We fit out roll shops and pipe works, where heavy pieces go from bay to bay along a floor track. We need a battery-driven rail transfer cart with two saddles on a lifting deck, so that it can take its load off stands without a crane.

1. Load: 25 t. Either rolls and pipes 1.0 m in diameter and at least 4.2 m long, lying along the track with their centre within 300 mm of the cart's middle; or flat goods between the saddles: 25 t spread evenly over 2.8 x 1.8 m, or a single piece of up to 10 t on any one square metre.
2. Raise the full load by at least 130 mm within 25 s, and lower it as gently.
3. Travel at 20 m/min on level track. Work 4 hours on a charge, and recharge within 12 hours from a 230 V, 16 A socket. Battery voltage 48 V, as on our other trucks.
4. Track: rail P38 to GB 2585, 1,600 mm between the heads.
5. At most 5.7 m long and 2.25 m wide over everything. Lowered deck at most 550 mm above the rail.
6. At most 7.5 t empty: the hall cranes lift 8 t. Worn units must come out with crane and hand tools.
7. If a load lands on one end first, the cart must stay on its rails.
8. The operator walks alongside with a radio. All controls and stop buttons are on one long side, since the other often faces machines. The cart must stop for an obstacle anywhere across its path, and the sinking deck must not trap a hand.
9. With a dead battery, the deck can be lowered and the cart towed away, with nobody reaching underneath.
10. Indoors, with grinding dust and oil mist.
11. 40 a year, at a works cost of about €38,000 each. The maker is a steel fabricator with a small machine shop. Its lathe swings only 300 mm, and there is no money for press tools.

The designer's answer:

**What the wheels and the deck must carry**

I allow 6.5 t for the cart, so 31.5 t rolls. With the load centred, each of four wheels bears 31,500 x 9.81 / 4 = 77 kN. With the load 300 mm off the middle and axles 2,500 apart, the worse pair takes 62% of it: 245 x 0.62 / 2 + 16 = 92 kN a wheel. I size for that.

The deck may be 550 above the rail. A 450 wheel with a 25 flange reaches 475, so a 10 mm deck plate at 490 to 500 just clears it. Everything else has to fit beside the wheels.

**Wheels inside the beams**

Wheels on stub axles outside the frame would be simple, but each would load its beam sideways and take width. I put each wheel inside a box beam, between two 12 mm webs, with a bearing in each web. The shaft is then a plain beam: 92 kN x 254 mm / 4 = 5.8 kN m, or 60 MPa at 100 diameter. Over the axle covers the cart is 2,024 wide.

The saddles stand 3,400 apart for long rolls, which puts them 450 outside the axles. At 78 kN a corner, that bends each beam by 35 kN m at the wheel bores. The two webs alone, less their 208 holes, take 97 MPa there.

Plate suits 40 carts a year: laser cut, bent, MAG welded and painted, with no tooling but jigs. Welding pulls the bores out of line, so turned rings are welded behind the webs with stock in them, and each axle's four rings are bored in one line on the finished frame.

The 300 lathe shapes the round parts. Housings, covers and rings are all 270 across. The wheel, 500 over its flange, can't be turned here, so it is cast in 42CrMo4, milled round, hardened and ground.

**One motor for two wheels**

Rolling resistance at 2% of the weight is 6.2 kN, and a ramp of 0.2 m/s² adds 6.3. Two motors would need two reducers and two brakes. I take one 3 kW, 1,500 rpm motor on a 104:1 reducer with two output ends. It gives 19.1 N m x 104 x 0.9 / 0.225 m = 8.0 kN, and twice that at peak, against 12.5 kN needed to start. The wheels turn at 14.4 rpm, which is 20 m/min.

Floating shafts with gear couplings lead to the wheels, so the reducer needn't line up exactly with the bores. Shared evenly, the peak is 1,790 N m a side, or 27 MPa in a 70 shaft end. If one rail is oily, the other side may see nearly all of the 3,580. An emergency stop can do the same: 32 N m of brake x 104 = 3,330. Both are rare overloads, still to be tested. But a coupling that breaks in an emergency stop can let the cart run on. One rated for 2,500 would be overloaded by 43%, so I take 4,000, which gear couplings of 170 over the flange are sold for. They fit under the guards, which have only 11 mm to spare under the girders.

The couplings' keys must hold as much: 3,580 / 0.035 = 102 kN, on 60 x 4.5 mm, is 379 MPa. Drawn C45 yields at about 400, so a key 80 long has only 5% to spare, where one of 70 would see 455. Before release, the press fit's share must be worked out, or a harder key taken. The hubs are 42CrMo4, as plain C45 would yield at about 300.

**Lifting without tilting**

A scissor lift pushes hardest when it lies flat, and it would fill the battery's place. Screw jacks need shafts through the same bay. Four cylinders, one under each end of each saddle, send the load straight down and leave the middle free.

At 100 bore and 100 bar net, each gives 78.5 kN. The worst corner needs 78, and the relief valve allows 90. A pump of 13 l/min raises the deck at 7 mm/s, and a gear flow divider keeps the corners level. A check valve on each cylinder holds the load if a hose bursts.

The deck lies loose on tilting caps that slide, so the rods take hardly any side load. Four posts, with 3 mm of play in bronze bushes, guide it. The same choice serves repair: pull one plug, and a crane lifts the deck off by the saddles' lugs.

**A deck that is deep only where it can be**

Two 25 mm girders span 3,110 between cross plates beside the cylinders. They are 250 deep in the middle and 160 over the shaft guards. The worst load is 10 t on one square metre at the deck's side, of which 88 kN can fall on one girder. That gives 29.6 kN m at the waist, or 277 MPa in the girder alone. S235 would yield, so the girders and cross plates are S355, while the deck's ribs, bars and top plate stay S235. The deck plate helps, but not enough for S235: with it I estimate 212 MPa in the girders, 245 in the corners of the cross plates and 7 mm of sag, all still to be tested.

The saddle slopes stand at 48 degrees. A 1.0 m roll touches them 372 from the middle, and its push meets the base about 650 out, next to the screws at 655.

**Battery, cables and hoses**

Lithium would be smaller, but the bay between the girders has room for 24 lead-acid cells of 250 Ah. They cost less, and their weight helps against tipping. The tray hangs from two cross beams.

Power and control cables run in two lines of trays through slots in the cross beams. The hoses to the far cylinders are clamped on flat rails beside them. Only the deck's safety edges need a moving lead, which is coiled. The control gear sits in a welded, gasketed box behind one end panel, away from dust and oil.

**Assembly and service**

Beams first, then cross beams, boring and paint. Hoses go in before the drive. A jack draws each wheel shaft through its wheel. The deck is welded upside down and straightened. The cylinders go in, then the guides, set to a template of the deck's posts. Pumps, battery and electrics follow, then deck and saddles. For greasing, the empty deck stands on four pins pushed through its posts.

**Check against the brief**

1. Load: by the hand sums, the beams take 97 of 235 MPa, and the deck's S355 245 of 345. Fatigue at the welds is still to be worked out. To be tested at 120% with the load centred: 300 off the middle, that would open the relief valve. Nothing senses where the load lies, so the 300 mm rule rests with the operator. The deck's ends, beyond the saddles, are no load area.
2. Lift: met by calculation, 150 mm in 22 s, with the 5 mm that the pistons rise before they reach the deck. The worst corner is close to the pump's rated pressure, so the time is to be tested there. Lowering: 6.7 l/min into the rod sides gives the same 7 mm/s.
3. Speed: met, 20 m/min. Endurance: 250 Ah / 75 A is 3.3 h at the motor's full power. Laden level travel takes 75 x 6.2 / 8.0 = 58 A, and lead-acid should give only 80%: 200 / 58 = 3.4 h. Non-stop, that would miss the 4 h and need larger cells. How much of the 4 h is laden travel? The battery is to be tested on that. Charging: 250 Ah / 30 A is 8.3 h plus the taper, to be tested. Voltage: met, 48 V.
4. Track: met, with 12 mm of side play between the flanges.
5. Size: met, 5,144 long over the sensor hoods, 2,024 wide, deck at 500.
6. Weight: 6.5 t estimated, to be weighed. Four eyes behind windows in the side plates take the slings. The heavy units come out upward once the deck is off. Crane and hand tools alone: missed for the wheels, whose shafts need a hollow jack of 250 kN. We supply one with the carts, with a hand pump, its bar, its sleeve and a plate that pulls the couplings off the driven shafts. Whether it also frees a tight or rusted fit is to be tested first; will you accept it as a hand tool?
7. One end first: met by geometry. Above roughly 16 to 18 t on one saddle (6.5 x 1,250 / 450 = 18) the cart tips, but shoes 7 mm over the rails catch it. The far wheels rise 8 x 2,500 / 1,080 = 18.5 at most, less than their 25 flange. With all 25 t on one saddle, the near wheels bear (25 x 630 + 6.5 x 2,330) / 1,080 = 28.6 t, or 140 kN each. That is above the 92 I size for, so it is allowed only at standstill and is to be tested, once shafts, bearings and beams are worked out for it. On a raised deck it puts 129 kN, or 164 bar, on cylinders rated for 160. They must be stronger, or may loads land only on the lowered deck?
8. Controls and stops on one side: met. Obstacle stop: missed. One sensor at each end looks along a narrow path near one side, so the operator must watch the rest. A safety laser scanner at each end must cover the cart's full width, with a range set by the measured stopping distance plus the longest load's overhang. It costs more, and how it bears dust and oil mist is to be tested. Still to be worked out are its place, where neither a lamp nor a hood hides part of the width from it, and how its two outputs join the stop circuit. How long is your longest load? Hands: switching edges all round stop the deck, to be tested. They are muted over the last 5 mm, when the gap under them is 9 or less. The deck stops but doesn't back off by itself; if the test shows a hand held fast, it must. The aerial sits on the control side, so radio from the other side may be weak: to be measured, and the aerial moved if so.
9. Dead battery: met by design. A hand pump behind an opening in the side lowers the deck in 2,400 cm³ / 8 = 300 strokes. A lever behind another frees the brake, and a tow eye lies behind an end panel.
10. Dust and oil: sealed bearing housings and control box, to be tested. The brake's linings lie open to the fan's air and need a seal, which isn't in the model yet.
11. Cost: not costed; parts and hours must be priced against the €38,000 before release. Lead-acid cells, one drive motor, laser-cut plate and S355 plate in only two kinds of piece serve it.

The model that follows doesn't yet have the scanners or the brake's seal. We won't release it for building until they are in.

design.py (build123d, millimetres) builds the pieces and their assembly, and ends with product, the parts list, where each made piece names the folder of its shop programs. Its other words: bodies: what moves as one, the first standing still; joins: how the copies of a body hold; joints: a tree, each at 0 in the pose drawn; lifts_off: kept on by its weight, or free to be pulled out; stops: copies that meet at the end of a range; couples: gears, screws, belts and cables; cables: drawn only; order: each copy with the way it comes from, and how far; show: about six seconds of the product at work; stands: false if it is held, hung or bolted down; mounted: what a wall, door or bench holds; carries: the load of its use; yearly: how many are made in a year; spec: the ratings, loads, sizes and flows of such a product; drives: what moves each axis; tools: tool points with their payload. Part 1 of 5:

FILE: design.py
"""Battery rail transfer cart, 25 t, with two saddles on a lifting deck. x across, y along the rails, z up."""

import math

from build123d import *


# Track
GAUGE = 1600  # between the rail heads
RAIL_H, RAIL_HEAD, RAIL_FOOT, RAIL_WEB = 134, 68, 114, 13  # rail P38, GB 2585
RAIL_NEAR, RAIL_FAR = -3600, 4700
RAIL_X = (GAUGE + RAIL_HEAD) / 2
RAIL_PRESS = 0.04  # the cart's weight presses wheel and rail this far into each other

# Body
DECK_L, DECK_W, DECK_T = 5000, 2000, 10
CLEARANCE = 50  # skirts above the rail
SKIRT_H, SEAM, BAND_H = 342, 8, 90
SIDE_X, SIDE_L = DECK_W / 2 - 12, DECK_L - 16  # the deck overhangs the side plates
END_Y = SIDE_L / 2 - 10  # the side plates stand proud of the end skirts
SKIRT_Z = RAIL_H + CLEARANCE
BAND_Z = SKIRT_Z + SKIRT_H + SEAM
UNDER_Z = BAND_Z + BAND_H
DECK_Z = UNDER_Z + DECK_T
MID_Z = SKIRT_Z + SKIRT_H / 2
WINDOW_L, WINDOW_H, WINDOW_R, WINDOW_Y, WINDOW_Z = 240, 115, 15, 1915, 395
SKIRT_T, PANEL_W, PANEL_GAP = 6, 904, 2
PANEL_SCREWS = [(x, y) for x in (-435, 435) for y in (-125, 147)]  # from the panel's middle
STRIP_W, STRIP_T, STRIP_X = 60, 8, 450  # tapped strips behind the panel's edges
PANEL_PIN_D, PANEL_PIN_L, PANEL_PIN_UP = 8, 25, 100  # the unscrewed panel hangs on two pins in the strips

# Main box beams, whose outer webs are the side plates
WEB_T, FLANGE_T, FLANGE_INSET = 12, 15, 8
BEAM_HALF = SIDE_X - RAIL_X
BEAM_IN = 2 * (BEAM_HALF - WEB_T)
BEAM_L = 2 * (END_Y - SKIRT_T)
INNER_X = RAIL_X - BEAM_HALF
BEAM_Z0, BEAM_Z1 = SKIRT_Z + FLANGE_INSET, SKIRT_Z + SKIRT_H - FLANGE_INSET
RIB_H = BEAM_Z1 - BEAM_Z0 - 2 * FLANGE_T
RIB_FROM_MIDDLE, GUIDE_RIB, RIB_CLIP = (400, 960), 70, 20  # two more ribs stand under the flange of each guide
HOOK_T, HOOK_HOLE, HOOK_IN = 20, 60, 62  # lifting rib behind each window
WELL_L, WELL_W = 530, 224  # the wheel's opening in the flanges
PASS_HOLE, PASS_BORE, PASS_Y, PASS_Z = 44, 34, 2390, 440  # cable ways through the inner webs
DESK_PASS, MAINS_PASS = (0, 330), (280, 320)  # y, z of the ways to the controls, under the deck's girder; the mains cable has its own

# Rail shoes under the beams' ends: a cart that is loaded outside its axles sits down on them before a flange leaves its rail
SHOE_Y, SHOE_L, SHOE_W, SHOE_H, SHOE_SCREWS = 2330, 140, 80, 45, [(-50, 0), (50, 0)]
SHOE_SHIM_T, SHOE_SHIMS = 2, 3  # shims are added or left out until each shoe rides 6 to 8 over its rail
SHOE_Z = BEAM_Z0 - SHOE_SHIMS * SHOE_SHIM_T - SHOE_H

# Cross beams, seats and cable trays
CROSS_H, CROSS_FLANGE, CROSS_T, CROSS_R, CROSS_Z = 330, 80, 10, 12, 354
BATTERY_BAY, BED_FROM, BED_TO, END_BAY = 600, 1520, 1880, 2230  # y of the cross beams' backs
BED_W, BED_T, BED_Z = 190, 25, 212
GUSSET_Y, GUSSET_TOE, GUSSET_TOP = 96, 25, 40  # a gusset on each side of a cylinder hangs its bed from the inner web
SEAT_L, SEAT_Y, SEAT_Z = 870, (BATTERY_BAY + BED_FROM) / 2, CROSS_Z - CROSS_H / 2 + CROSS_T
DRIVE_SEAT_W, DRIVE_SEAT_T, PUMP_SEAT_W, PUMP_SEAT_T = 360, 20, 420, 10
TRAY_L, TRAY_W, TRAY_H, TRAY_T, TRAY_X, TRAY_Z = 2260, 86, 28, 3, 445, 231
WAY_X, WAY_W, WAY_H = 420, 138, 56  # the cross beams' slot for a cable tray and a hose rail
COPE_X, COPE_R = 590, 20  # the battery beams' upper corners make way for the deck's girders

# Hoses to the cylinders, DN6; the far ones are clamped on a rail beside each cable tray
HOSE_D, HOSE_BEND = 12, 5  # the bends' radius is in diameters
HOSE_RAIL_X, HOSE_RAIL_W, HOSE_RAIL_T, HOSE_RAIL_FROM, HOSE_RAIL_TO = 376, 40, 6, -900, BED_FROM + 10
HOSE_CLAMP, HOSE_COVER_T, HOSE_PITCH = (36, 30, 27), 3, 20  # twin clamp DIN 3015-3, group 1D
HOSE_CLAMP_Y = [-780 + 440 * n for n in range(6)]
HOSE_PASS_X, HOSE_HOLE, HOSE_BORE = 300, 50, 40  # the near ones pass a grommet, which lets their nuts through

# Wheel; lengths along the axle count outward from the rail's middle
WHEEL_D, WHEELBASE = 450, 2500
AXLE_Y, AXLE_Z = WHEELBASE / 2, RAIL_H + WHEEL_D / 2
LIP_H, LIP_BACK, LIP_TAPER, TREAD_FROM, TREAD_TO = 25, -65, 4, -38, 55  # each flange leaves 6 of play at its rail
ROOT_R, RIM_EDGE, RIM_IN, WHEEL_WEB = 5, 3, 360, (-22, 14)
HUB_D, HUB_HALF, WHEEL_BORE, WHEEL_DRAFT, WHEEL_FILLET = 170, 70, 100, 5, 10
BORE_EDGE, SLING_HOLE, SLING_PCD, SLING_HOLES = 2, 25, 270, 6

# Bearings 22218, their housings and the round covers
BEARING_BORE, BEARING_OD, BEARING_W = 90, 160, 40
BEARING_AT, FLOAT = 106, 2  # the outer bearing locates, the inner one floats
COLLAR_D, SEAL_OD, SEAL_W = 110, 130, 12
CLIP_T, CLIP_GROOVE, CLIP_SLOT, SHAFT_TAIL = 3, 86.5, 3.15, 10  # circlip DIN 471 90 x 3
DRAW_THREAD, DRAW_DEEP = 24, 36  # in both ends of a wheel's shaft, for the bar that draws it into or out of the wheel
COVER_D, COVER_T, BOSS_D, BOSS_H = 270, 10, 165, 6
COVER_PCD, COVER_SCREWS, COVER_BORE, COVER_DRAFT, COVER_FILLET = 235, 6, 144, 1, 3
HOUSING_D, HOUSING_FLANGE, HOUSING_L, HOUSING_RELIEF, GREASE_L, SEAL_LIP = 200, 8, 75, 146, 10, 3
HOUSING_LIP, COVER_PILOT, NIPPLE_THREAD = COLLAR_D + 8, BEARING_OD - 0.2, 9
SHOULDER_Z = BEARING_AT - BEAM_HALF
NIPPLE_Z = SHOULDER_Z - GREASE_L / 2 - 1
RING_T, RING_SPIGOT_D, RING_SPIGOT, RING_PLAY = 19, 208, 5, 0.4  # seat ring behind each web, bored in line on the welded frame
JACK_SCREWS = 3  # M12 threads in a housing's flange, to push it off with its bearing
LOCATING_SPIGOT = HOUSING_FLANGE - SHOULDER_Z - BEARING_W - 0.1
FLOATING_SPIGOT = HOUSING_FLANGE - SHOULDER_Z - BEARING_W - 2 * FLOAT
PRESS, BEARING_PRESS, SLIP = 0.06, 0.02, 0.1  # on the shaft's diameter: r6, m6, f8

# Parallel keys DIN 6885 A: width, height, length, depth in the shaft, depth in the hub
WHEEL_KEY, COUPLING_KEY = (28, 16, 110, 10, 6.4), (20, 12, 80, 7.5, 4.9)
MOTOR_KEY, BRAKE_KEY = (8, 7, 40, 4, 3.3), (8, 7, 20, 4, 3.3)
KEY_PRESS = 0.04  # a shaft's keyway is P9

# Drive line
STUB_SEAL_D, STUB_SEAL_OD, STUB_SEAL_W, STUB_FROM, STUB_D, STUB_L = 80, 100, 10, -185, 70, 100
COUPLING_D, COUPLING_T, COUPLING_PCD, COUPLING_SCREWS, COUPLING_HUB, COUPLING_L = 170, 16, 145, 6, 110, 92
STUB_LIP, GEAR_HALF_L = STUB_SEAL_D + 8, STUB_L + 2
REDUCER_HALF, OUTPUT_SHOULDER, REDUCER_H, REDUCER_FOOT = 125, 130, 140, 22
REDUCER_BOLTS = [(x, y) for x in (-128, 128) for y in (110, -216, -520)]  # from the driven axle
STAGES = [(4, 61, 14), (2.5, 84, 16), (2, 82, 18)]  # module, wheel and pinion teeth, from the output back
STAGE_Y = [-sum(m * (a + b) / 2 for m, a, b in STAGES[:n]) for n in range(4)]
RATIO = math.prod(a / b for m, a, b in STAGES)
STAGE_FACE = [(-10, 70), (-70, -20), (10, 45)]  # at 3600 N m the last pinion has 330 MPa at its roots and 1100 on its flanks
JOURNAL_D = (80, 45, 35, 25)
FLOAT_FROM, FLOAT_TO = OUTPUT_SHOULDER + GEAR_HALF_L, RAIL_X + STUB_FROM - GEAR_HALF_L
DRIVE_SHAFT_HALF, DRIVE_SHAFT_D = (FLOAT_TO - FLOAT_FROM) / 2 - 2, 80
MOTOR_D, MOTOR_L, MOTOR_FLANGE, MOTOR_FLANGE_T, MOTOR_PCD, MOTOR_PILOT = 180, 270, 230, 14, 205, 130
MOTOR_SHAFT, MOTOR_SHAFT_L, MOTOR_SHOULDER, MOTOR_TAIL, MOTOR_TAIL_L = 28, 60, 5, 25, 111
MOTOR_WATTS, MOTOR_RPM, EFFICIENCY = 3000, 1500, 0.9
MOTOR_GLANDS, GLAND_UP, GLAND_OUT = (80, 110, 140, 175), 106, 60
SHIELD_T, SHIELD_LUG, FIN_H = 24, 14, 10
BRAKE_D, BRAKE_L, BRAKE_PCD, BRAKE_DISC, BRAKE_PLATE, BRAKE_HUB, BRAKE_LEAD = 148, 55, 132, 10, 8, 42, 29
BRAKE_FLANGE_T, BRAKE_TAPS = 9, 22  # the disc runs between this steel flange and the armature plate
BRAKE_AT = MOTOR_L + BRAKE_FLANGE_T
YOKE_AT, YOKE_W, YOKE_T, YOKE_BOSS, LEVER_D, LEVER_TOP, WIRE_UP, WIRE_L = 42, 12, 6, 90, 8, 150, 138, 50  # the brake's hand release
FAN_AT, FAN_L, COWL_AT, COWL_R, COWL_T = BRAKE_AT + BRAKE_L + 21, 26, MOTOR_L - SHIELD_T - 30, MOTOR_D / 2 + 2, 2
COWL_L, COWL_SCREW, COWL_LUG_T = FAN_AT + FAN_L + 12 - COWL_AT, MOTOR_L - SHIELD_T / 2 - COWL_AT, 3
FAN_BLADES, FAN_SCREW, FAN_SCREW_Z = 9, 8, 15

# Two shoulder screws ISO 7379 locate each coupling flange, one in a reamed hole and one in a radial slot across from it
SHOULDER_SCREW_D = 12  # shoulder diameter, h8
SHOULDER_SCREW_L = 30  # shoulder length, +0.25 / 0
SHOULDER_SCREW_M = 10  # thread, major diameter
SHOULDER_SCREW_PITCH = 1.5  # thread pitch
SHOULDER_SCREW_B = 16  # thread length below the shoulder, neck included
SHOULDER_SCREW_NECK = 7.91  # neck diameter between thread and shoulder
SHOULDER_SCREW_NECKW = 3  # neck length, without thread
SHOULDER_SCREW_RELIEF = 2  # grinding relief under the head, where the shoulder doesn't guide
SHOULDER_SCREW_HEAD = 18  # head diameter
SHOULDER_SCREW_K = 8  # head height
SHOULDER_SCREW_HEX = 6  # hexagon socket, across flats
SHOULDER_SCREW_SOCKET = 4.9  # socket depth
GEAR_FLANGE_T, FITTED_DEEP = 32, SHOULDER_SCREW_L - COUPLING_T + 1  # the head clamps the flange before the shoulder seats
FITTED_SLOT_L, FITTED_SLOT_W = SHOULDER_SCREW_D + 1, SHOULDER_SCREW_D + 0.05  # the slot takes up the error of the two bolt circles
# Four cap screws M10, 12.9, at 80 N m, pass clearance holes; the clamped faces carry about 2400 N m, and the drive's peak is 1790 a side
# If one side sees the whole 3580, the two shoulders hold it even alone, at 218 MPa in shear

# Guards over the couplings; x counts from the cart's middle
GUARD_FROM, GUARD_TO, GUARD_W, GUARD_H, GUARD_T, GUARD_FLANGE = 103, 659, 300, 234, 2, 24
GUARD_STEPS, GUARD_WAY_PLAY = [(155, 43), (124, 191)], 3  # cut back round the reducer's foot and bosses: to x, up to z
GUARD_SCREWS = [(x, s * (GUARD_W / 2 + 14)) for x in (245, 570) for s in (-1, 1)]
GUARD_Z, FLOOR_T, FLOOR_L = SEAT_Z + DRIVE_SEAT_T, 8, INNER_X - DRIVE_SEAT_W / 2

# Saddles
SADDLE_Y, SADDLE_H, SADDLE_HALF, SADDLE_W = 1700, 315, 632, 250
NOTCH_HALF, NOTCH_Z, SLOPE = 200, 60, 48
BASE_L, BASE_W, BASE_T = 1510, 300, 15
CAP_T, CAP_R, CAP_OVER, FACE_T, END_IN = 10, 12, 8, 12, 12
SLIT_L, SLIT_DEEP, SLIT_AT = 60, 5, (0.27, 0.73)  # vents under the slopes
SADDLE_RIB_Y = 40
LUG_T, LUG_R, LUG_HOLE, LUG_H, LUG_TOE = 15, 32, 32, 174, 8
SADDLE_SCREWS = [(x, y) for x in (655, 715) for y in (-90, 90)]
HORN_X = NOTCH_HALF + (SADDLE_H - NOTCH_Z) / math.tan(math.radians(SLOPE))
HORN_END = SADDLE_HALF - END_IN - FACE_T

# Deck grid
BAND_T, BAR_T, BAR_H, END_CLIP = 5, 15, 70, 20  # the bands hide the grid's rim bars, and the switching edges under these
GRID_L, GRID_W = 2 * (END_Y - BAND_T - BAR_T), 2 * (SIDE_X - BAND_T - BAR_T)
LAP_PLAY, LAP_DEEP = 0.4, 45
GIRDER_X, GIRDER_T = 635, 25  # two girders span from lift web to lift web, deepest where nothing stands under them
GIRDER_BELLY, GIRDER_WAIST, GIRDER_END_Y = (800, 250), (1080, 1250, 160), 1440  # to y, depth; from y, to y, depth
GIRDER_R, BELLY_R = 300, 60  # inside corners in the tension edges of girders and lift webs
DECK_RIB_T, DECK_RIB_H, SHORT_RIB_Y, END_RIB_Y = 25, 80, 1230, 2200
BAY_RIB_Y = [300 * n for n in range(-3, 4)]
STRINGER_T, STRINGER_RISE = 20, (1280, 1440)  # shallow and whole in the bay, where they lie in the ribs; deep toward the ends
LIFT_WEB_T, LIFT_WEB_H, BELLY_FROM, BELLY_TO = 20, 200, 480, 675
PAD_FROM, PAD_L, PAD_W, PAD_T = 490, 430, 250, 25
PAD_Z = UNDER_Z - PAD_T
LIFT_WEB_Y = [y + s * (PAD_W + LIFT_WEB_T) / 2 for y in (-SADDLE_Y, SADDLE_Y) for s in (-1, 1)]

# Lift
STROKE, LIFT_SPEED = 150, 7  # up and down
PUMP_BAR, RELIEF_BAR, LOST_BAR = 115, 130, 15  # at the motor's rated power; the relief valve; lost in divider, valves and seals
RAM_X, RAM_BORE, RAM_ROD, RAM_OD, RAM_H, RAM_BASE, RAM_BASE_T, RAM_BOLT, PISTON_H = 580, 100, 70, 127, 315, 160, 25, 62, 60
RAM_Z, RAM_PORTS, RAM_PORT_OUT = BED_Z + BED_T, (106, 146), 130
RAM_SPARE = 5  # the pistons go this much lower than the deck, so all four reach their ends
ROD_CAP_D, ROD_CAP_T, ROD_CAP_R = 90, 20, 120  # the deck lies loose on these caps, which tilt on the rods and slide under the pads
SLIDE_W, SLIDE_T = 110, 2
POST_D, POST_L, POST_TAPER, POST_TIP, POST_SPIGOT, POST_SPIGOT_L, POST_SEAT = 67, 240, 30, 51, 59.5, 23, 60
PIN_D, PIN_L, PIN_KNOB_D, PIN_KNOB_L, PIN_HOLE = 20, 250, 32, 40, 21  # service pins go through the raised posts and lie on the guides
PIN_AT = 110  # on its pins the deck stands 25 under the upper switch's trip, so it can be raised off them
GUIDE_D, GUIDE_FLANGE, GUIDE_FLANGE_T, GUIDE_PCD, GUIDE_HOLE, GUIDE_BELOW = 110, 190, 16, 156, 14.5, 30
GUIDE_SHIM_T, GUIDE_SHIMS = 1, 4  # from none to eight at each corner, until all four pads bear and the seam is even
GUIDE_Z, GUIDE_WAY = BEAM_Z1 + GUIDE_SHIMS * GUIDE_SHIM_T, GUIDE_D + 6
GUIDE_ABOVE, GUIDE_BORE, GUIDE_MOUTH, GUIDE_MOUTH_L = PAD_Z - GUIDE_Z, 75, 90, 10  # the mouth clears the post's weld
BUSH_BORE, BUSH_OD, BUSH_L = 70, 80, 40  # one short bush with 3 of play takes the welds' pull and the divider's error
PACK_Y, PACK_BOLTS, PACK_AXIS, PACK_PORT = -840, [(x, y) for x in (-40, 40) for y in (-103, 103)], 105, (22, 100)
PACK_PORT_OUT = 95
DIVIDER_Y, DIVIDER_BOLTS = -1270, [(x, y) for x in (-66, 66) for y in (-130, 130)]
DIVIDER_PORTS, DIVIDER_PORT_Z, DIVIDER_PORT_OUT, FOOT_T = (-90, -30, 30, 90), 136, 75, 8
BALANCE_Y, BALANCE_TOP = 155, 150  # counterbalance valve on the divider's common port
PIPE_D, PIPE_REACH = 12, 85  # from a port to the corner of a tube's first bend: 45 stay straight for the nut
PUMP_Z = SEAT_Z + PUMP_SEAT_T
PORT_Z, HOSE_PASS_Z = PUMP_Z + PACK_PORT[1], PUMP_Z + DIVIDER_PORT_Z
FLAG_T, FLAG_W, FLAG_FOOT, FLAG_H, FLAG_Z = 20, 40, 100, 24, 265  # thick, so that the switches don't see the web behind it
SWITCH_X, SWITCH_L, SWITCH_GAP, SWITCH_SLOT, SWITCH_SET = -60, 70, 5.5, 18.5, 6  # each switch can be set 6 up or down; its gap is set unladen, with the posts centred
TRIP = 5  # an edge of the flag's foot meets a switch's axis this far before the stroke ends; the pump then runs on for 3 s
SWITCH_Z = (FLAG_Z + TRIP, FLAG_Z + FLAG_H + STROKE - TRIP)

# Hollow switching edges behind the deck's bands: they hang 4 lower than these, switch after 2 and give 12 more
EDGE_W, EDGE_H, EDGE_R, EDGE_WALL, EDGE_FOOT, EDGE_LEAD = BAR_T, 24, 4, 2, 5, 40
BAR_Z = UNDER_Z - BAR_H / 2
EDGE_Z = UNDER_Z - BAR_H - EDGE_H
EDGE_BOX_X, EDGE_BOX, EDGE_PLUG_L, EDGE_EAR_T, EDGE_SCREWS, EDGE_TAPS = 560, 30, 20, 3, [(-21, 0), (21, 0)], 6.5

# Hand pump (near) and brake release (far) on the left inner web, worked from beside the track through the side plate
SERVICE_Y, SERVICE_OPENING = 640, (200, 170, 25)  # length, height, radius
SERVICE_PORTS, SERVICE_PORT_D, SERVICE_PORT_OUT, SERVICE_HOLE = (-20, 20), 18, 32, 26  # two ports or glands, one over the other, stand through the web
HAND_PUMP, HAND_PUMP_BOLTS = (70, 80, 70), [(0, -55), (0, 55)]
RELEASE, RELEASE_LEVER, RELEASE_D = (70, 70, 50), (12, 20, 200), 6
P_CLIP_X, P_CLIP_W, P_CLIP_T, P_CLIP_ARM, P_CLIP_R = 250, 12, 1.6, 11.5, 5.3  # DIN 3016, with its liner; they hold the release cable on the battery beam

# Behind the far end panel
TOW_W, TOW_L, TOW_T, TOW_R, TOW_HOLE, TOW_Z = 240, 170, 20, 50, 40, 220  # eye for a rigid tow bar; the laden cart rolls at 6 kN
RACK_X, RACK_UP, RACK_L, RACK_H, RACK_T, RACK_DEEP, RACK_PITCH = 100, 102, 168, 40, 6, 26, 36
RACK_SLOTS = [RACK_L / 2 + (n - 1.5) * RACK_PITCH for n in range(4)]

# Battery
CELL_L, CELL_W, CELL_BODY, CELL_H, CELL_GAP, CELL_POST, POST_OD = 212, 140, 305, 335, 2, 55, 20
CELL_X = [(n - 1) * (CELL_L + CELL_GAP) for n in range(3)]
CELL_Y = [(n - 3.5) * (CELL_W + CELL_GAP) for n in range(8)]
TUB_L, TUB_W, TUB_T, TUB_R, TUB_SIDE, TUB_FLANGE = 2 * BATTERY_BAY - 20, 684, 6, 8, 150, 86
TUB_H = CROSS_Z + CROSS_H / 2 + TUB_T - SKIRT_Z
TUB_BOLT_X, TUB_BOLT_Y, CLAMP_W, CLAMP_T = (CELL_L + CELL_GAP) / 2, BATTERY_BAY + 52, 40, 5
TUB_SLOT, WASHER_D, WASHER_T = 26, 24, 2.5  # slots take up the welded bay's tolerance
SPONGE_L, SPONGE_T, SPONGE_SQUEEZED = 1100, 6, 4
CELL_Z = SKIRT_Z + TUB_T
CLAMP_RISE = TUB_H - TUB_T - CELL_BODY - SPONGE_SQUEEZED
SHEET_L, SHEET_W, SHEET_T, SHEET_NOTCH = 1290, 660, 3, 85  # insulating cover over the posts and links
SHEET_SCREWS = [(x, y) for x in (-250, 250) for y in (-625, 625)]
POST_Z, POST_X, POST_FUSE = CELL_Z + CELL_H - 10, CELL_X[0] - CELL_POST, (45, 32, 16)
STRINGER_X = [n * (CELL_L + CELL_GAP) for n in range(-2, 3)]  # the deck's stringers pass between the live posts

# Lamps and obstacle sensors, from the middle of an end
LAMP_X, LAMP_Z, LAMP_L, LAMP_W, LAMP_BASE, LAMP_SCREW = 860, 281, 135, 76, 10, 60
HOOD_X, HOOD_Z, HOOD_W, HOOD_H, HOOD_L, HOOD_T, HOOD_FLANGE = -842, 446, 68, 66, 90, 3, 22
HOOD_SCREWS = [(x, y) for x in (-48, 48) for y in (-20, 14)]
EYE_X, EYE_SCREWS, OUTLET_D = 15, [(-14, -15), (-14, 15)], 12

# Control box and what it holds
BOX_L, BOX_W, BOX_H, BOX_T, BOX_LAND, LID_T = 640, 300, 200, 3, 5, 2  # the channel stands past each end wall by a land for the weld
BOX_BOLTS = [(x, y) for x in (-240, 240) for y in (-100, 100)]
RIM_L, RIM_W, RIM_T, RIM_OPENING, GASKET_T, GASKET_SQUEEZED = 690, 336, 6, (620, 284), 3, 2
LID_SCREWS = [(x, y) for x in (-300, -100, 100, 300) for y in (-159, 159)] + [(-335, 0), (335, 0)]
LID_Z = BOX_H + RIM_T + GASKET_SQUEEZED
PLATE_L, PLATE_W, PLATE_T, PLATE_SPACER, STANDOFF_D = 600, 270, 6, 12, 8.7
PLATE_SCREWS = [(x, y) for x in (-282, 282) for y in (-120, 120)]
ENTRY_L, ENTRY_W, ENTRY_T, ENTRY_Y, ENTRY_PITCH, ENTRY_SCREW = 220, 40, 20, 32, 14, 100
ENTRY_Z = PASS_Y - END_BAY
PLATE_Y = END_BAY + PLATE_SPACER + PLATE_T
LEFT_CABLES, RIGHT_CABLES = (4, 4, 6, 10, 10, 10, 5, 6, 6, 5, 3, 5), (10, 10, 10, 10, 10, 5, 5, 5, 5, 5, 5)
EAR_T, EARS = 4, {"short": [(-32, 0), (32, 0)], "small": [(-63, 0), (63, 0)], "upright": [(0, -50), (0, 50)], "large": [(x, y) for x in (-65, 65) for y in (-90, 90)]}
GEAR = {"Radio receiver": (-198, -70, "small"), "Converter": (-50, -70, "small"), "Control fuse": (-20, 62, "upright"),
        "Main contactor": (55, 62, "upright"), "Pump contactor": (70, -70, "upright"), "Motor controller": (190, 0, "large"),
        "Safety relay": (8, 62, "upright"), "Edge relay": (283, 0, "upright"), "Precharge resistor": (-10, -15, "short")}
GEAR_SCREWS = [(x + u, y + v) for x, y, ears in GEAR.values() for u, v in EARS[ears]]
STUD_TOP, CONTROLLER_STUDS = 85, {"B-": -60, "B+": -30, "U": 0, "V": 30, "W": 60}
BOARD_L, BOARD_W, BOARD_T, BOARD_AT, BOARD_SPACER = 220, 110, 1.6, (-155, 58), 8
BOARD_SCREWS = [(x, y) for x in (-102, 0, 102) for y in (-31, 31)]
PLUG_PITCH, PLUG_GAP, SOCKET_H, PLUG_H = 3.81, 5, 9, 20
PLUG_KINDS = {2: "Two-pole plug", 3: "Three-pole plug", 4: "Four-pole plug", 6: "Six-pole plug", 9: "Nine-pole plug", 12: "Twelve-pole plug", 13: "Thirteen-pole plug"}
PLUG_ROWS = {45: {"near stop": 4, "far stop": 4, "panel": 13, "radio": 12, "near sensor": 4, "far sensor": 4, "edge": 4},
             -45: {"upper switch": 3, "lower switch": 3, "valves": 3, "near lamps": 4, "far lamps": 4, "brake": 2, "pump coil": 2, "controller": 6, "safety": 9, "supply": 2}}
PLUG_POLES = {name: poles for row in PLUG_ROWS.values() for name, poles in row.items()}
CHARGER_L, CHARGER_W, CHARGER_H, CHARGER_SCREWS = 300, 180, 90, [(x, y) for x in (-162, 162) for y in (-75, 75)]
AERIAL_D, AERIAL_H, AERIAL_THREAD, AERIAL_STUD = 48, 16, 12, 20  # outside on the left side plate, in line with the near cable way

# Recessed controls in the left side plate
RECESS_H, RECESS_T, RECESS_FLANGE, RECESS_PLAY, RECESS_SCREW = 48, 2, 24, 2, 15
STOP_H = 33  # the mushroom stands 10 proud of the side plate, under the deck's overhang
DESK_L, DESK_W, STOP_BOX, STOP_Y, STOP_Z, SWITCH_HOLE, KEY_X = 420, 150, 100, 2250, 380, 22.3, 15
DESK = {"Isolator": (-150, 72, 52, 60), "Battery gauge": (-60, 56, 36, 40), "Pendant socket": (75, 44, 26, 30), "Charging inlet": (150, 64, 44, 45)}  # place, flange, body, depth
DESK_SCREWS = [(x + s * (flange / 2 - 7), s * (flange / 2 - 7)) for x, flange, body, deep in DESK.values() for s in (-1, 1)]
CONTACTS_DEEP, BARREL_D, BEZEL_D, BEZEL_H, STEM_D, STEM_L, MUSHROOM_Z = 47, 22, 30, 9, 12, 8, 20
FUSES, FUSE_Z, FUSE_STUD = {"Main fuse": -110, "Charge fuse": 110}, 400, 28  # on the inner web, reached through the controls' opening
WEB_EARTH, DESK_EARTH = (190, 395), (112, 410)  # y, z of the earth screws

CLEAR = {3: 3.4, 4: 4.5, 5: 5.5, 6: 6.6, 8: 9, 10: 11, 12: 13.5, 16: 17.5}  # clearance holes
CLINCH = {4: (5.4, 7.9), 5: (6.4, 8.7)}  # self-clinching nuts: hole, body
COARSE = {4: 0.7, 24: 3}  # pitches of the blind threads
EDGE_BREAK = 0.5  # cut edges that a hand meets are ground back at 45 degrees before painting
SUNK_HEAD = 2.24  # an ISO 10642 head, in thread diameters
UP = (Align.CENTER, Align.CENTER, Align.MIN)
DOWN = (Align.CENTER, Align.CENTER, Align.MAX)
SIDES = (-1, 1)
CORNERS = [(s, e) for s in SIDES for e in SIDES]  # left or right, near or far


# ---------------------------------------------------------------- features that pieces share

def on_circle(pcd, count, start=0, centre=(0, 0)):
    turns = [math.radians(start + 360 * n / count) for n in range(count)]
    return [(centre[0] + pcd / 2 * math.cos(a), centre[1] + pcd / 2 * math.sin(a)) for a in turns]


def circles(d, points):
    with BuildSketch(mode=Mode.PRIVATE) as sketch:
        with Locations(*points):
            Circle(d / 2)
    return sketch.sketch


def outline(points, plane=Plane.XY):
    """A closed outline; a third number rounds that corner."""
    with BuildSketch(plane, mode=Mode.PRIVATE) as sketch:
        Polygon(*[p[:2] for p in points], align=None)
        for x, y, r in (p for p in points if len(p) == 3):
            fillet(sketch.vertices().sort_by_distance((x, y))[0], r)
    return sketch.sketch


def half_section(points):
    """The (radius, z) outline of a round piece."""
    return outline(points, Plane.XZ)


def bent(middle, t, r, plane):
    """The section of a strip t thick, bent along its middle line with the inside radius r."""
    with BuildSketch(plane, mode=Mode.PRIVATE) as sketch:
        with BuildLine() as line:
            FilletPolyline(*middle, radius=r + t / 2)
        trace(line.line, line_width=t)
    return sketch.sketch


def pan(length, width, high, side, flange, t, r, edge=0):
    """A folded pan: four walls, with an outward flange on each end wall. edge: how far the rims are broken."""
    a, b, m, bend = length / 2, width / 2, t / 2, r + t
    with BuildPart(mode=Mode.PRIVATE) as part:
        ends = [(-a - flange, high - m), (m - a, high - m), (m - a, m), (a - m, m), (a - m, high - m), (a + flange, high - m)]
        extrude(bent(ends, t, r, Plane.XZ), amount=b - bend, both=True)
        if edge:
            chamfer(part.faces().sort_by(Axis.Z)[-2:].edges().sort_by_distance((0, 0, high))[2:], edge)  # the flanges' cut edges, and on down the walls
        extrude(bent([(m - b, side), (m - b, m), (b - m, m), (b - m, side)], t, r, Plane.YZ), amount=a - bend, both=True)
        if edge:
            chamfer(part.edges().filter_by(Axis.X).filter_by(lambda rim: rim.length > a).group_by(Axis.Z)[-1], edge)
    return part.part


def keyway(key, d, middle):
    """The outline of a closed keyway on its floor, in a shaft along z; it is cut toward +x."""
    with BuildSketch(Plane.YZ.offset(d / 2 - key[3]), mode=Mode.PRIVATE) as sketch:
        with Locations((0, middle)):
            SlotOverall(key[2], key[0] - KEY_PRESS, rotation=90)
    return sketch.sketch


def hub_keyway(key, d):
    return outline([(0, -key[0] / 2), (d / 2 + key[4], -key[0] / 2), (d / 2 + key[4], key[0] / 2), (0, key[0] / 2)])


def blind_thread(d, deep, z=0, way=1):
    """The half section of a tapped blind hole that starts at z: thread, three pitches of drilled hole, the drill's point."""
    core, floor = (d - COARSE[d]) / 2, deep + 3 * COARSE[d]
    return half_section([(r, z + way * at) for r, at in ((0, 0), (d / 2, 0), (d / 2, deep), (core, deep), (core, floor), (0, floor + 0.6 * core))])


def slots(length, width, points):
    with BuildSketch(mode=Mode.PRIVATE) as sketch:
        with Locations(*points):
            SlotOverall(length, width)
    return sketch.sketch


def cut_rims(part):
    """The edges of a flat plate's outline and openings, on both faces; round holes are left out."""
    faces = part.faces().sort_by(Axis.Z)
    return [edge for face in (faces[0], faces[-1]) for wire in face.wires() if wire.edges().filter_by(GeomType.LINE) for edge in wire.edges()]


def dressed(plate):
    """A flat plate with its cut edges broken all round."""
    with BuildPart() as part:
        add(plate)
        chamfer(cut_rims(part), EDGE_BREAK)
    return part.part


def stepped(steps, edge=2):
    """The half section of a shaft from (diameter, from, to) steps, chamfered at its ends and where it steps down toward them."""
    points, top = [(0, steps[0][1])], max(range(len(steps)), key=lambda n: steps[n][0])
    for n, (d, a, b) in enumerate(steps):
        points += [(d / 2 - edge, a), (d / 2, a + edge)] if n <= top else [(d / 2, a)]
        points += [(d / 2, b - edge), (d / 2 - edge, b)] if n >= top else [(d / 2, b)]
    return half_section(points + [(0, steps[-1][2])])


# ---------------------------------------------------------------- frame; flat pieces lie on z = 0

AXLE_HOLES = [(e * AXLE_Y, AXLE_Z - MID_Z) for e in SIDES]
WEB_SCREWS = [p for centre in AXLE_HOLES for p in on_circle(COVER_PCD, COVER_SCREWS, 90, centre)]
RECESSES = [(0, 0, DESK_L, DESK_W, RECESS_H)] + [(e * STOP_Y, STOP_Z - MID_Z, STOP_BOX, STOP_BOX, STOP_H) for e in SIDES]


def recess_screws(length, width):
    return [(s * (length / 2 + RECESS_SCREW), v * (width / 2 - 20)) for s, v in CORNERS]


RECESS_TAPS = [(x + u, y + v) for x, y, length, width, deep in RECESSES for u, v in recess_screws(length, width)]
EARED = [(y, FUSE_Z) for y in FUSES.values()] + [(SERVICE_Y, PORT_Z)]
WEB_TAPS = {5: [(y + v, z - MID_Z) for y, z in EARED for u, v in EARS["upright"]] + [(WEB_EARTH[0], WEB_EARTH[1] - MID_Z)],
            8: [(v - SERVICE_Y, PORT_Z - MID_Z) for u, v in HAND_PUMP_BOLTS]}
RIB_Y = sorted(e * y for e in SIDES for y in (*RIB_FROM_MIDDLE, SADDLE_Y - GUIDE_RIB, SADDLE_Y + GUIDE_RIB))
GUIDE_TAPS = [p for e in SIDES for p in on_circle(GUIDE_PCD, 4, 45, (e * SADDLE_Y, 0))]
SHOE_TAPS = [(e * SHOE_Y + y, x) for e in SIDES for x, y in SHOE_SCREWS]
PASSES = [(-PASS_Y, PASS_Z), (PASS_Y, PASS_Z), DESK_PASS, MAINS_PASS]
AERIAL_HOLE = [(-PASS_Y, PASS_Z - MID_Z)]


def web(length):
    with BuildPart(mode=Mode.PRIVATE) as part:
        Box(length, SKIRT_H, WEB_T, align=UP)
        extrude(circles(RING_SPIGOT_D + RING_PLAY, AXLE_HOLES), amount=WEB_T, mode=Mode.SUBTRACT)
        extrude(circles(CLEAR[12], WEB_SCREWS), amount=WEB_T, mode=Mode.SUBTRACT)
    return part.part


def side_plate():
    with BuildPart(mode=Mode.PRIVATE) as part:
        add(web(SIDE_L))
        with BuildSketch():
            with Locations(*[(e * WINDOW_Y, WINDOW_Z - MID_Z) for e in SIDES]):
                RectangleRounded(WINDOW_L, WINDOW_H, WINDOW_R)
        extrude(amount=WEB_T, mode=Mode.SUBTRACT)
    return part.part


def make_right_side_plate():
    return dressed(side_plate())


def make_left_side_plate():
    with BuildPart() as part:
        add(side_plate())
        with BuildSketch():  # openings for the controls, the hand pump and the brake release
            for x, y, length, width, deep in RECESSES:
                with Locations((x, y)):
                    RectangleRounded(length + 2 * RECESS_PLAY, width + 2 * RECESS_PLAY, 6)
            with Locations(*[(e * SERVICE_Y, PORT_Z - MID_Z) for e in SIDES]):
                RectangleRounded(*SERVICE_OPENING)
        extrude(amount=WEB_T, mode=Mode.SUBTRACT)
        extrude(circles(5, RECESS_TAPS), amount=WEB_T, mode=Mode.SUBTRACT)
        extrude(circles(CLEAR[AERIAL_THREAD], AERIAL_HOLE), amount=WEB_T, mode=Mode.SUBTRACT)
        chamfer(cut_rims(part), EDGE_BREAK)
    return part.part


def make_inner_web():
    """One piece serves both beams; the holes in its middle are used on the left only."""
    with BuildPart() as part:
        add(web(BEAM_L))
        chamfer(part.edges().filter_by(Axis.X), EDGE_BREAK)  # its ends are welded to the skirts
        extrude(circles(PASS_HOLE, [(y, z - MID_Z) for y, z in PASSES]), amount=WEB_T, mode=Mode.SUBTRACT)
        extrude(circles(SERVICE_HOLE, [(e * SERVICE_Y, PORT_Z - MID_Z + up) for e in SIDES for up in SERVICE_PORTS]), amount=WEB_T, mode=Mode.SUBTRACT)
        for d, points in WEB_TAPS.items():
            extrude(circles(d, points), amount=WEB_T, mode=Mode.SUBTRACT)
    return part.part


def beam_flange():
    with BuildPart(mode=Mode.PRIVATE) as part:
        with BuildSketch():
            Rectangle(BEAM_L, BEAM_IN)
            with GridLocations(WHEELBASE, 0, 2, 1):
                RectangleRounded(WELL_L, WELL_W, 30, mode=Mode.SUBTRACT)
        extrude(amount=FLANGE_T)
    return part.part


def make_bottom_flange():
    with BuildPart() as part:
        add(beam_flange())
        extrude(circles(12, SHOE_TAPS), amount=FLANGE_T, mode=Mode.SUBTRACT)
    return part.part


def make_rail_shoe():
    """Its sole is z = 0; the screws' heads lie on both sides of the rail."""
    with BuildPart() as part:
        Box(SHOE_L, SHOE_W, SHOE_H, align=UP)
        with Locations(*[Location((x, y, 0), (180, 0, 0)) for x, y in SHOE_SCREWS]):
            CounterSinkHole(CLEAR[12] / 2, SUNK_HEAD * 12 / 2, counter_sink_angle=90)  # ISO 10642 M12
    return part.part


def make_shoe_shim():
    with BuildPart() as part:
        with BuildSketch():
            RectangleRounded(SHOE_L, SHOE_W, 3)
            add(circles(CLEAR[12], SHOE_SCREWS), mode=Mode.SUBTRACT)
        extrude(amount=SHOE_SHIM_T)
    return part.part


def make_top_flange():
    with BuildPart() as part:
        add(beam_flange())
        extrude(circles(GUIDE_WAY, [(e * SADDLE_Y, 0) for e in SIDES]), amount=FLANGE_T, mode=Mode.SUBTRACT)
        extrude(circles(12, GUIDE_TAPS), amount=FLANGE_T, mode=Mode.SUBTRACT)
    return part.part


def rib_outline():
    """The inside of a box beam; the clipped corners clear its welds and vent it."""
    with BuildSketch(mode=Mode.PRIVATE) as sketch:
        Rectangle(BEAM_IN, RIB_H)
        chamfer(sketch.vertices(), RIB_CLIP)
    return sketch.sketch


def make_beam_rib():
    with BuildPart() as part:
        extrude(rib_outline(), amount=WEB_T)
    return part.part


def make_lifting_rib():
    with BuildPart() as part:
        with BuildSketch():
            add(rib_outline())
            with Locations((BEAM_IN / 2 + WEB_T / 2, WINDOW_Z - MID_Z)):  # the nose splits the window
                Rectangle(WEB_T, WINDOW_H - 1)
            with Locations((BEAM_HALF - HOOK_IN, WINDOW_Z - MID_Z)):
                Circle(HOOK_HOLE / 2, mode=Mode.SUBTRACT)
        extrude(amount=HOOK_T)
        chamfer([*part.edges().filter_by(Axis.Y).group_by(Axis.X)[-1], *part.edges().filter_by(GeomType.CIRCLE)], EDGE_BREAK)  # nose and eye
    return part.part


def make_seat_ring():
    """The bore is H8 for the housing. An axle's four rings are bored in one line, square to the rails, once the frame is welded."""
    bore, spigot, top = HOUSING_D / 2, RING_SPIGOT_D / 2, RING_T + RING_SPIGOT
    with BuildPart() as part:
        revolve(half_section([(bore, BORE_EDGE), (bore + BORE_EDGE, 0), (COVER_D / 2, 0), (COVER_D / 2, RING_T),
                              (spigot, RING_T), (spigot, top - 1), (spigot - 1, top), (bore + 1, top), (bore, top - 1)]), axis=Axis.Z)
        extrude(circles(12, on_circle(COVER_PCD, COVER_SCREWS)), amount=RING_T, mode=Mode.SUBTRACT)
    return part.part


TUB_BOLT_HOLES = [(s * TUB_BOLT_X, TUB_BOLT_Y - BATTERY_BAY) for s in SIDES]  # across, and out from the beam's back
RELEASE_Z = PORT_Z + SERVICE_PORTS[1]
P_CLIP_TAPS = [(s * P_CLIP_X, RELEASE_Z - P_CLIP_ARM - CROSS_Z) for s in SIDES]
HOSE_PASSES = [(s * HOSE_PASS_X, HOSE_PASS_Z - CROSS_Z) for s in SIDES]


def channel():
    """A bent cross beam: its back on z = 0, y up."""
    h, m = (CROSS_H - CROSS_T) / 2, CROSS_T / 2
    with BuildPart(mode=Mode.PRIVATE) as part:
        extrude(bent([(-h, CROSS_FLANGE), (-h, m), (h, m), (h, CROSS_FLANGE)], CROSS_T, CROSS_R, Plane.YZ), amount=INNER_X, both=True)
        chamfer(part.edges().filter_by(Axis.X).group_by(Axis.Z)[-1], EDGE_BREAK)
        with BuildSketch():
            with Locations(*[(s * WAY_X, TRAY_Z + WAY_H / 2 - CROSS_Z) for s in SIDES]):
                RectangleRounded(WAY_W, WAY_H, 5)
        extrude(amount=CROSS_T, mode=Mode.SUBTRACT)
    return part.part


def drilled_beam(holes):
    with BuildPart() as part:
        add(channel())
        extrude(holes, amount=CROSS_T, mode=Mode.SUBTRACT)
    return part.part


def make_cross_beam():
    """One piece serves three places; the holes are used behind the flow divider only."""
    return drilled_beam(circles(HOSE_HOLE, HOSE_PASSES))


def make_battery_beam():
    """The threads for the release cable's clips are used in the far one only."""
    plain = drilled_beam(circles(5, P_CLIP_TAPS))
    with BuildPart() as part:
        add(plain)
        extrude(Plane.XZ.offset(-CROSS_H / 2) * circles(CLEAR[12], TUB_BOLT_HOLES), amount=CROSS_T, mode=Mode.SUBTRACT)
        with BuildSketch():
            with Locations(*[(s * INNER_X, CROSS_H / 2) for s in SIDES]):
                RectangleRounded(2 * (INNER_X - COPE_X), CROSS_H, COPE_R)
        extrude(amount=CROSS_FLANGE, mode=Mode.SUBTRACT)
    return part.part


def make_switch_beam():
    with BuildSketch() as ways:
        with Locations(*[(SWITCH_X, z - CROSS_Z) for z in SWITCH_Z]):
            SlotOverall(SWITCH_SLOT + 2 * SWITCH_SET, SWITCH_SLOT, rotation=90)
    return drilled_beam(ways.sketch)


def make_box_beam():
    return drilled_beam(circles(8, BOX_BOLTS))


def make_charger_beam():
    return drilled_beam(circles(6, CHARGER_SCREWS))


def make_tow_eye():
    """Its back, on the beam, is y = 0."""
    with BuildPart() as part:
        extrude(outline([(-TOW_W / 2, 0), (TOW_W / 2, 0), (TOW_W / 2, TOW_T), (TOW_R, TOW_L + TOW_R, TOW_R), (-TOW_R, TOW_L + TOW_R, TOW_R), (-TOW_W / 2, TOW_T)]), amount=TOW_T)
        extrude(circles(TOW_HOLE, [(0, TOW_L)]), amount=TOW_T, mode=Mode.SUBTRACT)
        chamfer(part.edges().filter_by(Plane.XY), EDGE_BREAK)
    return part.part


def make_pin_rack():
    """Its back, on the beam, is x = 0; the service pins lie in the slots of two racks."""
    with BuildPart() as part:
        with BuildSketch():
            Rectangle(RACK_L, RACK_H, align=(Align.MIN, Align.MIN))
            fillet(vertices().group_by(Axis.X)[-1], 5)
            with Locations(*[(x, RACK_H) for x in RACK_SLOTS]):
                SlotOverall(2 * RACK_DEEP, PIN_HOLE, rotation=90, mode=Mode.SUBTRACT)
        extrude(amount=RACK_T)
    return part.part


BED_TAPS = [(INNER_X - BED_W / 2 - RAM_X + s * RAM_BOLT, e * RAM_BOLT) for s, e in CORNERS]  # +x is inboard
DRIVE_SEAT_TAPS = [(x, AXLE_Y + y - SEAT_Y) for x, y in REDUCER_BOLTS]
PUMP_SEAT_TAPS = [(x, at + y + SEAT_Y) for at, bolts in ((PACK_Y, PACK_BOLTS), (DIVIDER_Y, DIVIDER_BOLTS)) for x, y in bolts]


def tapped_plate(length, width, t, thread, taps):
    with BuildPart() as part:
        Box(length, width, t, align=UP)
        extrude(circles(thread, taps), amount=t, mode=Mode.SUBTRACT)
        chamfer(part.edges().filter_by(GeomType.CIRCLE).group_by(Axis.Z)[0], EDGE_BREAK)  # the threads lie open under the cart
    return part.part


def make_cylinder_bed():
    return dressed(tapped_plate(BED_W, BED_TO - BED_FROM, BED_T, 12, BED_TAPS))


def make_bed_gusset():
    """Its back, on the inner web, is x = 0; the clipped corner clears the bed's weld."""
    toe, top = BED_W - 10, BEAM_Z1 - RAM_Z
    with BuildPart() as part:
        extrude(outline([(RIB_CLIP, 0), (toe, 0), (toe, GUSSET_TOE), (GUSSET_TOP, top), (0, top), (0, RIB_CLIP)]), amount=WEB_T)
    return part.part


FLOOR_X = INNER_X - FLOOR_L / 2
FLOOR_TAPS = [(x - FLOOR_X, y) for x, y in GUARD_SCREWS]


def make_guard_floor():
    return dressed(tapped_plate(FLOOR_L, GUARD_W + 2 * GUARD_FLANGE, FLOOR_T, 6, FLOOR_TAPS))


def make_shaft_guard():
    """A hood over a floating shaft and its couplings; it stands on z = 0 and bridges the cable tray and the hoses."""
    w, m, lip = (GUARD_W - GUARD_T) / 2, GUARD_T / 2, GUARD_W / 2 + GUARD_FLANGE
    half = [(w, GUARD_H - m), (w, m), (lip, m)]
    with BuildPart() as part:
        extrude(bent([(-y, z) for y, z in reversed(half)] + half, GUARD_T, GUARD_T, Plane.YZ.offset(GUARD_FROM)), amount=GUARD_TO - GUARD_FROM, dir=(1, 0, 0))
        lips = part.edges().filter_by(Axis.X).group_by(Axis.Y)
        chamfer(lips[0] + lips[-1], EDGE_BREAK)
        with BuildSketch(Plane.XZ):
            for x, z in GUARD_STEPS:
                Rectangle(x, z, align=(Align.MIN, Align.MIN))
            with Locations((WAY_X, 0)):
                Rectangle(WAY_W + GUARD_WAY_PLAY, TRAY_Z + TRAY_H + GUARD_WAY_PLAY - GUARD_Z, align=(Align.CENTER, Align.MIN))
        extrude(amount=lip, both=True, mode=Mode.SUBTRACT)
        extrude(circles(CLEAR[6], GUARD_SCREWS), amount=GUARD_T, mode=Mode.SUBTRACT)
    return part.part

def make_reducer_seat():
    return dressed(tapped_plate(DRIVE_SEAT_W, SEAT_L, DRIVE_SEAT_T, 16, DRIVE_SEAT_TAPS))


def make_pump_seat():
    return dressed(tapped_plate(PUMP_SEAT_W, SEAT_L, PUMP_SEAT_T, 8, PUMP_SEAT_TAPS))


def make_cable_tray():
    b, m = (TRAY_W - TRAY_T) / 2, TRAY_T / 2
    with BuildPart() as part:
        extrude(bent([(-b, TRAY_H), (-b, m), (b, m), (b, TRAY_H)], TRAY_T, TRAY_T, Plane.YZ), amount=TRAY_L / 2, both=True)
    return part.part


HOSE_RAIL_L, HOSE_RAIL_Y = HOSE_RAIL_TO - HOSE_RAIL_FROM, (HOSE_RAIL_FROM + HOSE_RAIL_TO) / 2
HOSE_RAIL_TAPS = [(y - HOSE_RAIL_Y, 0) for y in HOSE_CLAMP_Y]


def make_hose_rail():
    return tapped_plate(HOSE_RAIL_L, HOSE_RAIL_W, HOSE_RAIL_T, 6, HOSE_RAIL_TAPS)


# End pieces are drawn as seen from outside, about the middle of the cart's end.
SKIRT_FROM, SKIRT_TO = PANEL_W / 2 + PANEL_GAP, SIDE_X - WEB_T
STRIP_TAPS = [(0, y) for x, y in PANEL_SCREWS if x > 0]
STRIP_OFF = STRIP_X - PANEL_SCREWS[-1][0]
PANEL_PINS = [(x, PANEL_PIN_UP) for x, y in PANEL_SCREWS if y > 0]


def lamp_taps(s):
    return [(s * LAMP_X, LAMP_Z - MID_Z + e * LAMP_SCREW) for e in SIDES]


SENSOR_TAPS = [(HOOD_X + x, HOOD_Z - MID_Z + y) for x, y in HOOD_SCREWS + EYE_SCREWS]


def end_skirt(s, taps, outlets):
    with BuildPart() as part:
        with Locations((s * (SKIRT_FROM + SKIRT_TO) / 2, 0)):
            Box(SKIRT_TO - SKIRT_FROM, SKIRT_H, SKIRT_T, align=UP)
        chamfer(cut_rims(part), EDGE_BREAK)
        extrude(circles(4, lamp_taps(s) + taps), amount=SKIRT_T, mode=Mode.SUBTRACT)
        extrude(circles(OUTLET_D, [(s * LAMP_X, LAMP_Z - MID_Z)] + outlets), amount=SKIRT_T, mode=Mode.SUBTRACT)
    return part.part


def make_lamp_skirt():
    return end_skirt(1, [], [])


def make_sensor_skirt():
    return end_skirt(-1, SENSOR_TAPS, [(HOOD_X + EYE_X, HOOD_Z - MID_Z)])


def make_panel_strip():
    """Its top shows in the seam. It is turned over for the other edge of the panel."""
    with BuildPart() as part:
        with Locations((STRIP_OFF, 0)):
            Box(STRIP_W, SKIRT_H, STRIP_T, align=UP)
        chamfer(cut_rims(part), EDGE_BREAK)
        extrude(circles(6, STRIP_TAPS), amount=STRIP_T, mode=Mode.SUBTRACT)
        extrude(circles(CLEAR[PANEL_PIN_D], [(0, PANEL_PIN_UP)]), amount=STRIP_T, mode=Mode.SUBTRACT)
    return part.part


def make_end_panel():
    with BuildPart() as part:
        Box(PANEL_W, SKIRT_H, SKIRT_T, align=UP)
        chamfer(cut_rims(part), EDGE_BREAK)
        with Locations(*[(x, y, SKIRT_T) for x, y in PANEL_SCREWS]):
            CounterSinkHole(CLEAR[6] / 2, SUNK_HEAD * 6 / 2, counter_sink_angle=90)  # ISO 10642 M6
    return part.part


# ---------------------------------------------------------------- wheels and drive line; the axle is z, +z outward, +x up

def make_wheel():
    """Cast, milled round and ground: the rim is wider than the lathe's swing."""
    tread, lip, bore, hub, rim, edge = WHEEL_D / 2, WHEEL_D / 2 + LIP_H, WHEEL_BORE / 2, HUB_D / 2, RIM_IN / 2, RIM_EDGE
    back, front = WHEEL_WEB
    with BuildPart() as part:
        revolve(half_section([
            (bore, BORE_EDGE - HUB_HALF), (bore + BORE_EDGE, -HUB_HALF), (hub, -HUB_HALF), (hub + WHEEL_DRAFT, back, WHEEL_FILLET),
            (rim - WHEEL_DRAFT, back, WHEEL_FILLET), (rim, LIP_BACK), (lip - edge, LIP_BACK), (lip, LIP_BACK + edge),
            (lip, TREAD_FROM - LIP_TAPER - edge), (lip - edge, TREAD_FROM - LIP_TAPER), (tread, TREAD_FROM, ROOT_R),
            (tread, TREAD_TO - edge), (tread - edge, TREAD_TO), (rim, TREAD_TO), (rim - WHEEL_DRAFT, front, WHEEL_FILLET),
            (hub + WHEEL_DRAFT, front, WHEEL_FILLET), (hub, HUB_HALF), (bore + BORE_EDGE, HUB_HALF), (bore, HUB_HALF - BORE_EDGE)]), axis=Axis.Z)
        extrude(circles(SLING_HOLE, on_circle(SLING_PCD, SLING_HOLES)), amount=HUB_HALF, both=True, mode=Mode.SUBTRACT)
        extrude(hub_keyway(WHEEL_KEY, WHEEL_BORE), amount=HUB_HALF, both=True, mode=Mode.SUBTRACT)
    return part.part


OUTER_CLIP, INNER_CLIP = BEARING_AT + BEARING_W, -BEARING_AT - FLOAT - BEARING_W
WHEEL_STEPS = [(BEARING_BORE + BEARING_PRESS, INNER_CLIP - SHAFT_TAIL, 2 - HUB_HALF), (WHEEL_BORE + PRESS, 2 - HUB_HALF, HUB_HALF),
               (COLLAR_D, HUB_HALF, BEARING_AT), (BEARING_BORE + BEARING_PRESS, BEARING_AT, OUTER_CLIP + SHAFT_TAIL)]
STUB_STEPS = [(STUB_D + PRESS, STUB_FROM - STUB_L, STUB_FROM), (STUB_SEAL_D, STUB_FROM, INNER_CLIP - SHAFT_TAIL)]
CLIP_GROOVES = [INNER_CLIP - CLIP_SLOT, OUTER_CLIP]
STUB_KEY_AT = STUB_FROM - STUB_L / 2
IDLE_KEYS = [(WHEEL_KEY, WHEEL_BORE, 0)]
DRIVEN_KEYS = IDLE_KEYS + [(COUPLING_KEY, STUB_D, STUB_KEY_AT)]


def wheel_shaft(steps, keys):
    with BuildPart() as part:
        revolve(stepped(steps, 1), axis=Axis.Z)
        for z, way in ((steps[0][1], 1), (steps[-1][2], -1)):
            revolve(blind_thread(DRAW_THREAD, DRAW_DEEP, z, way), axis=Axis.Z, mode=Mode.SUBTRACT)
        for z in CLIP_GROOVES:
            revolve(half_section([(CLIP_GROOVE / 2, z), (COLLAR_D / 2, z), (COLLAR_D / 2, z + CLIP_SLOT), (CLIP_GROOVE / 2, z + CLIP_SLOT)]), axis=Axis.Z, mode=Mode.SUBTRACT)
        for key, d, middle in keys:
            extrude(keyway(key, d, middle), amount=key[1], mode=Mode.SUBTRACT)
    return part.part


def make_idle_shaft():
    return wheel_shaft(WHEEL_STEPS, IDLE_KEYS)


def make_driven_shaft():
    return wheel_shaft(STUB_STEPS + WHEEL_STEPS, DRIVEN_KEYS)


SPACER_L, SPACER_BORE = BEARING_AT + FLOAT - HUB_HALF, BEARING_BORE + 0.3


def sleeve(d, bore, length, edge=0):
    with BuildPart() as part:
        Cylinder(d / 2, length, align=UP)
        Cylinder(bore / 2, length, align=UP, mode=Mode.SUBTRACT)
        if edge:
            chamfer(part.edges().filter_by(GeomType.CIRCLE), edge)
    return part.part


def make_wheel_spacer():
    return sleeve(COLLAR_D, SPACER_BORE, SPACER_L, 1)


JACK_TAPS = on_circle(COVER_PCD, JACK_SCREWS, 180 / COVER_SCREWS)


def make_bearing_housing():
    """The flange lies on the web at z = 0."""
    pilot, seat, seal, lip = (HOUSING_D - SLIP) / 2, BEARING_OD / 2, SEAL_OD / 2, HOUSING_LIP / 2
    with BuildPart() as part:
        revolve(half_section([
            (lip, -HOUSING_L), (pilot - 2, -HOUSING_L), (pilot, 2 - HOUSING_L), (pilot, 0), (COVER_D / 2, 0), (COVER_D / 2, HOUSING_FLANGE),
            (seat + 1, HOUSING_FLANGE), (seat, HOUSING_FLANGE - 1), (seat, SHOULDER_Z), (HOUSING_RELIEF / 2, SHOULDER_Z),
            (HOUSING_RELIEF / 2, SHOULDER_Z - GREASE_L), (seal + 1, SHOULDER_Z - GREASE_L), (seal, SHOULDER_Z - GREASE_L - 1),
            (seal, SEAL_LIP - HOUSING_L), (lip, SEAL_LIP - HOUSING_L)]), axis=Axis.Z)
        extrude(circles(CLEAR[12], on_circle(COVER_PCD, COVER_SCREWS)), amount=HOUSING_FLANGE, mode=Mode.SUBTRACT)
        extrude(circles(12, JACK_TAPS), amount=HOUSING_FLANGE, mode=Mode.SUBTRACT)
        with Locations(Location((HOUSING_D / 2, 0, NIPPLE_Z), (0, 90, 0))):  # grease way, tapped M6
            Cylinder(3, NIPPLE_THREAD, align=DOWN, mode=Mode.SUBTRACT)
            Cylinder(2.5, (HOUSING_D - HOUSING_RELIEF) / 2 + 1, align=DOWN, mode=Mode.SUBTRACT)
    return part.part


def cover(spigot, middle):
    """A round cover with a raised middle; its spigot faces the bearing's outer ring."""
    pilot, top = COVER_PILOT / 2, COVER_T + BOSS_H
    with BuildPart() as part:
        revolve(half_section([
            *middle, (COVER_BORE / 2 - COVER_DRAFT, 0, COVER_FILLET), (COVER_BORE / 2, -spigot), (pilot - 1, -spigot), (pilot, 1 - spigot), (pilot, 0), (COVER_D / 2, 0),
            (COVER_D / 2, COVER_T - 2), (COVER_D / 2 - 2, COVER_T), (BOSS_D / 2, COVER_T), (BOSS_D / 2, top - 1), (BOSS_D / 2 - 1, top)]), axis=Axis.Z)
        with Locations(*[(x, y, COVER_T) for x, y in on_circle(COVER_PCD, COVER_SCREWS)]):
            CounterSinkHole(CLEAR[12] / 2, SUNK_HEAD * 12 / 2, counter_sink_angle=90)  # ISO 10642 M12
    return part.part


def make_outer_cover():
    return cover(LOCATING_SPIGOT, [(0, COVER_T + BOSS_H), (0, 0)])


def make_inner_cover():
    return cover(FLOATING_SPIGOT, [(0, COVER_T + BOSS_H), (0, 0)])


def make_drive_cover():
    top, lip, seal = COVER_T + BOSS_H, STUB_LIP / 2, STUB_SEAL_OD / 2
    return cover(FLOATING_SPIGOT, [(lip, top), (lip, top - SEAL_LIP), (seal, top - SEAL_LIP), (seal, 1), (seal + 1, 0)])


DRIVE_SHAFT_SHOULDER = DRIVE_SHAFT_HALF + 2 - COUPLING_L
DRIVE_KEY_AT = (DRIVE_SHAFT_HALF + DRIVE_SHAFT_SHOULDER) / 2


def make_drive_shaft():
    end, shoulder = DRIVE_SHAFT_HALF, DRIVE_SHAFT_SHOULDER
    with BuildPart() as part:
        revolve(stepped([(STUB_D + PRESS, -end, -shoulder), (DRIVE_SHAFT_D, -shoulder, shoulder), (STUB_D + PRESS, shoulder, end)], 1), axis=Axis.Z)
        for s in SIDES:
            extrude(keyway(COUPLING_KEY, STUB_D, s * DRIVE_KEY_AT), amount=COUPLING_KEY[1], mode=Mode.SUBTRACT)
    return part.part


COUPLING_HOLES = on_circle(COUPLING_PCD, COUPLING_SCREWS)
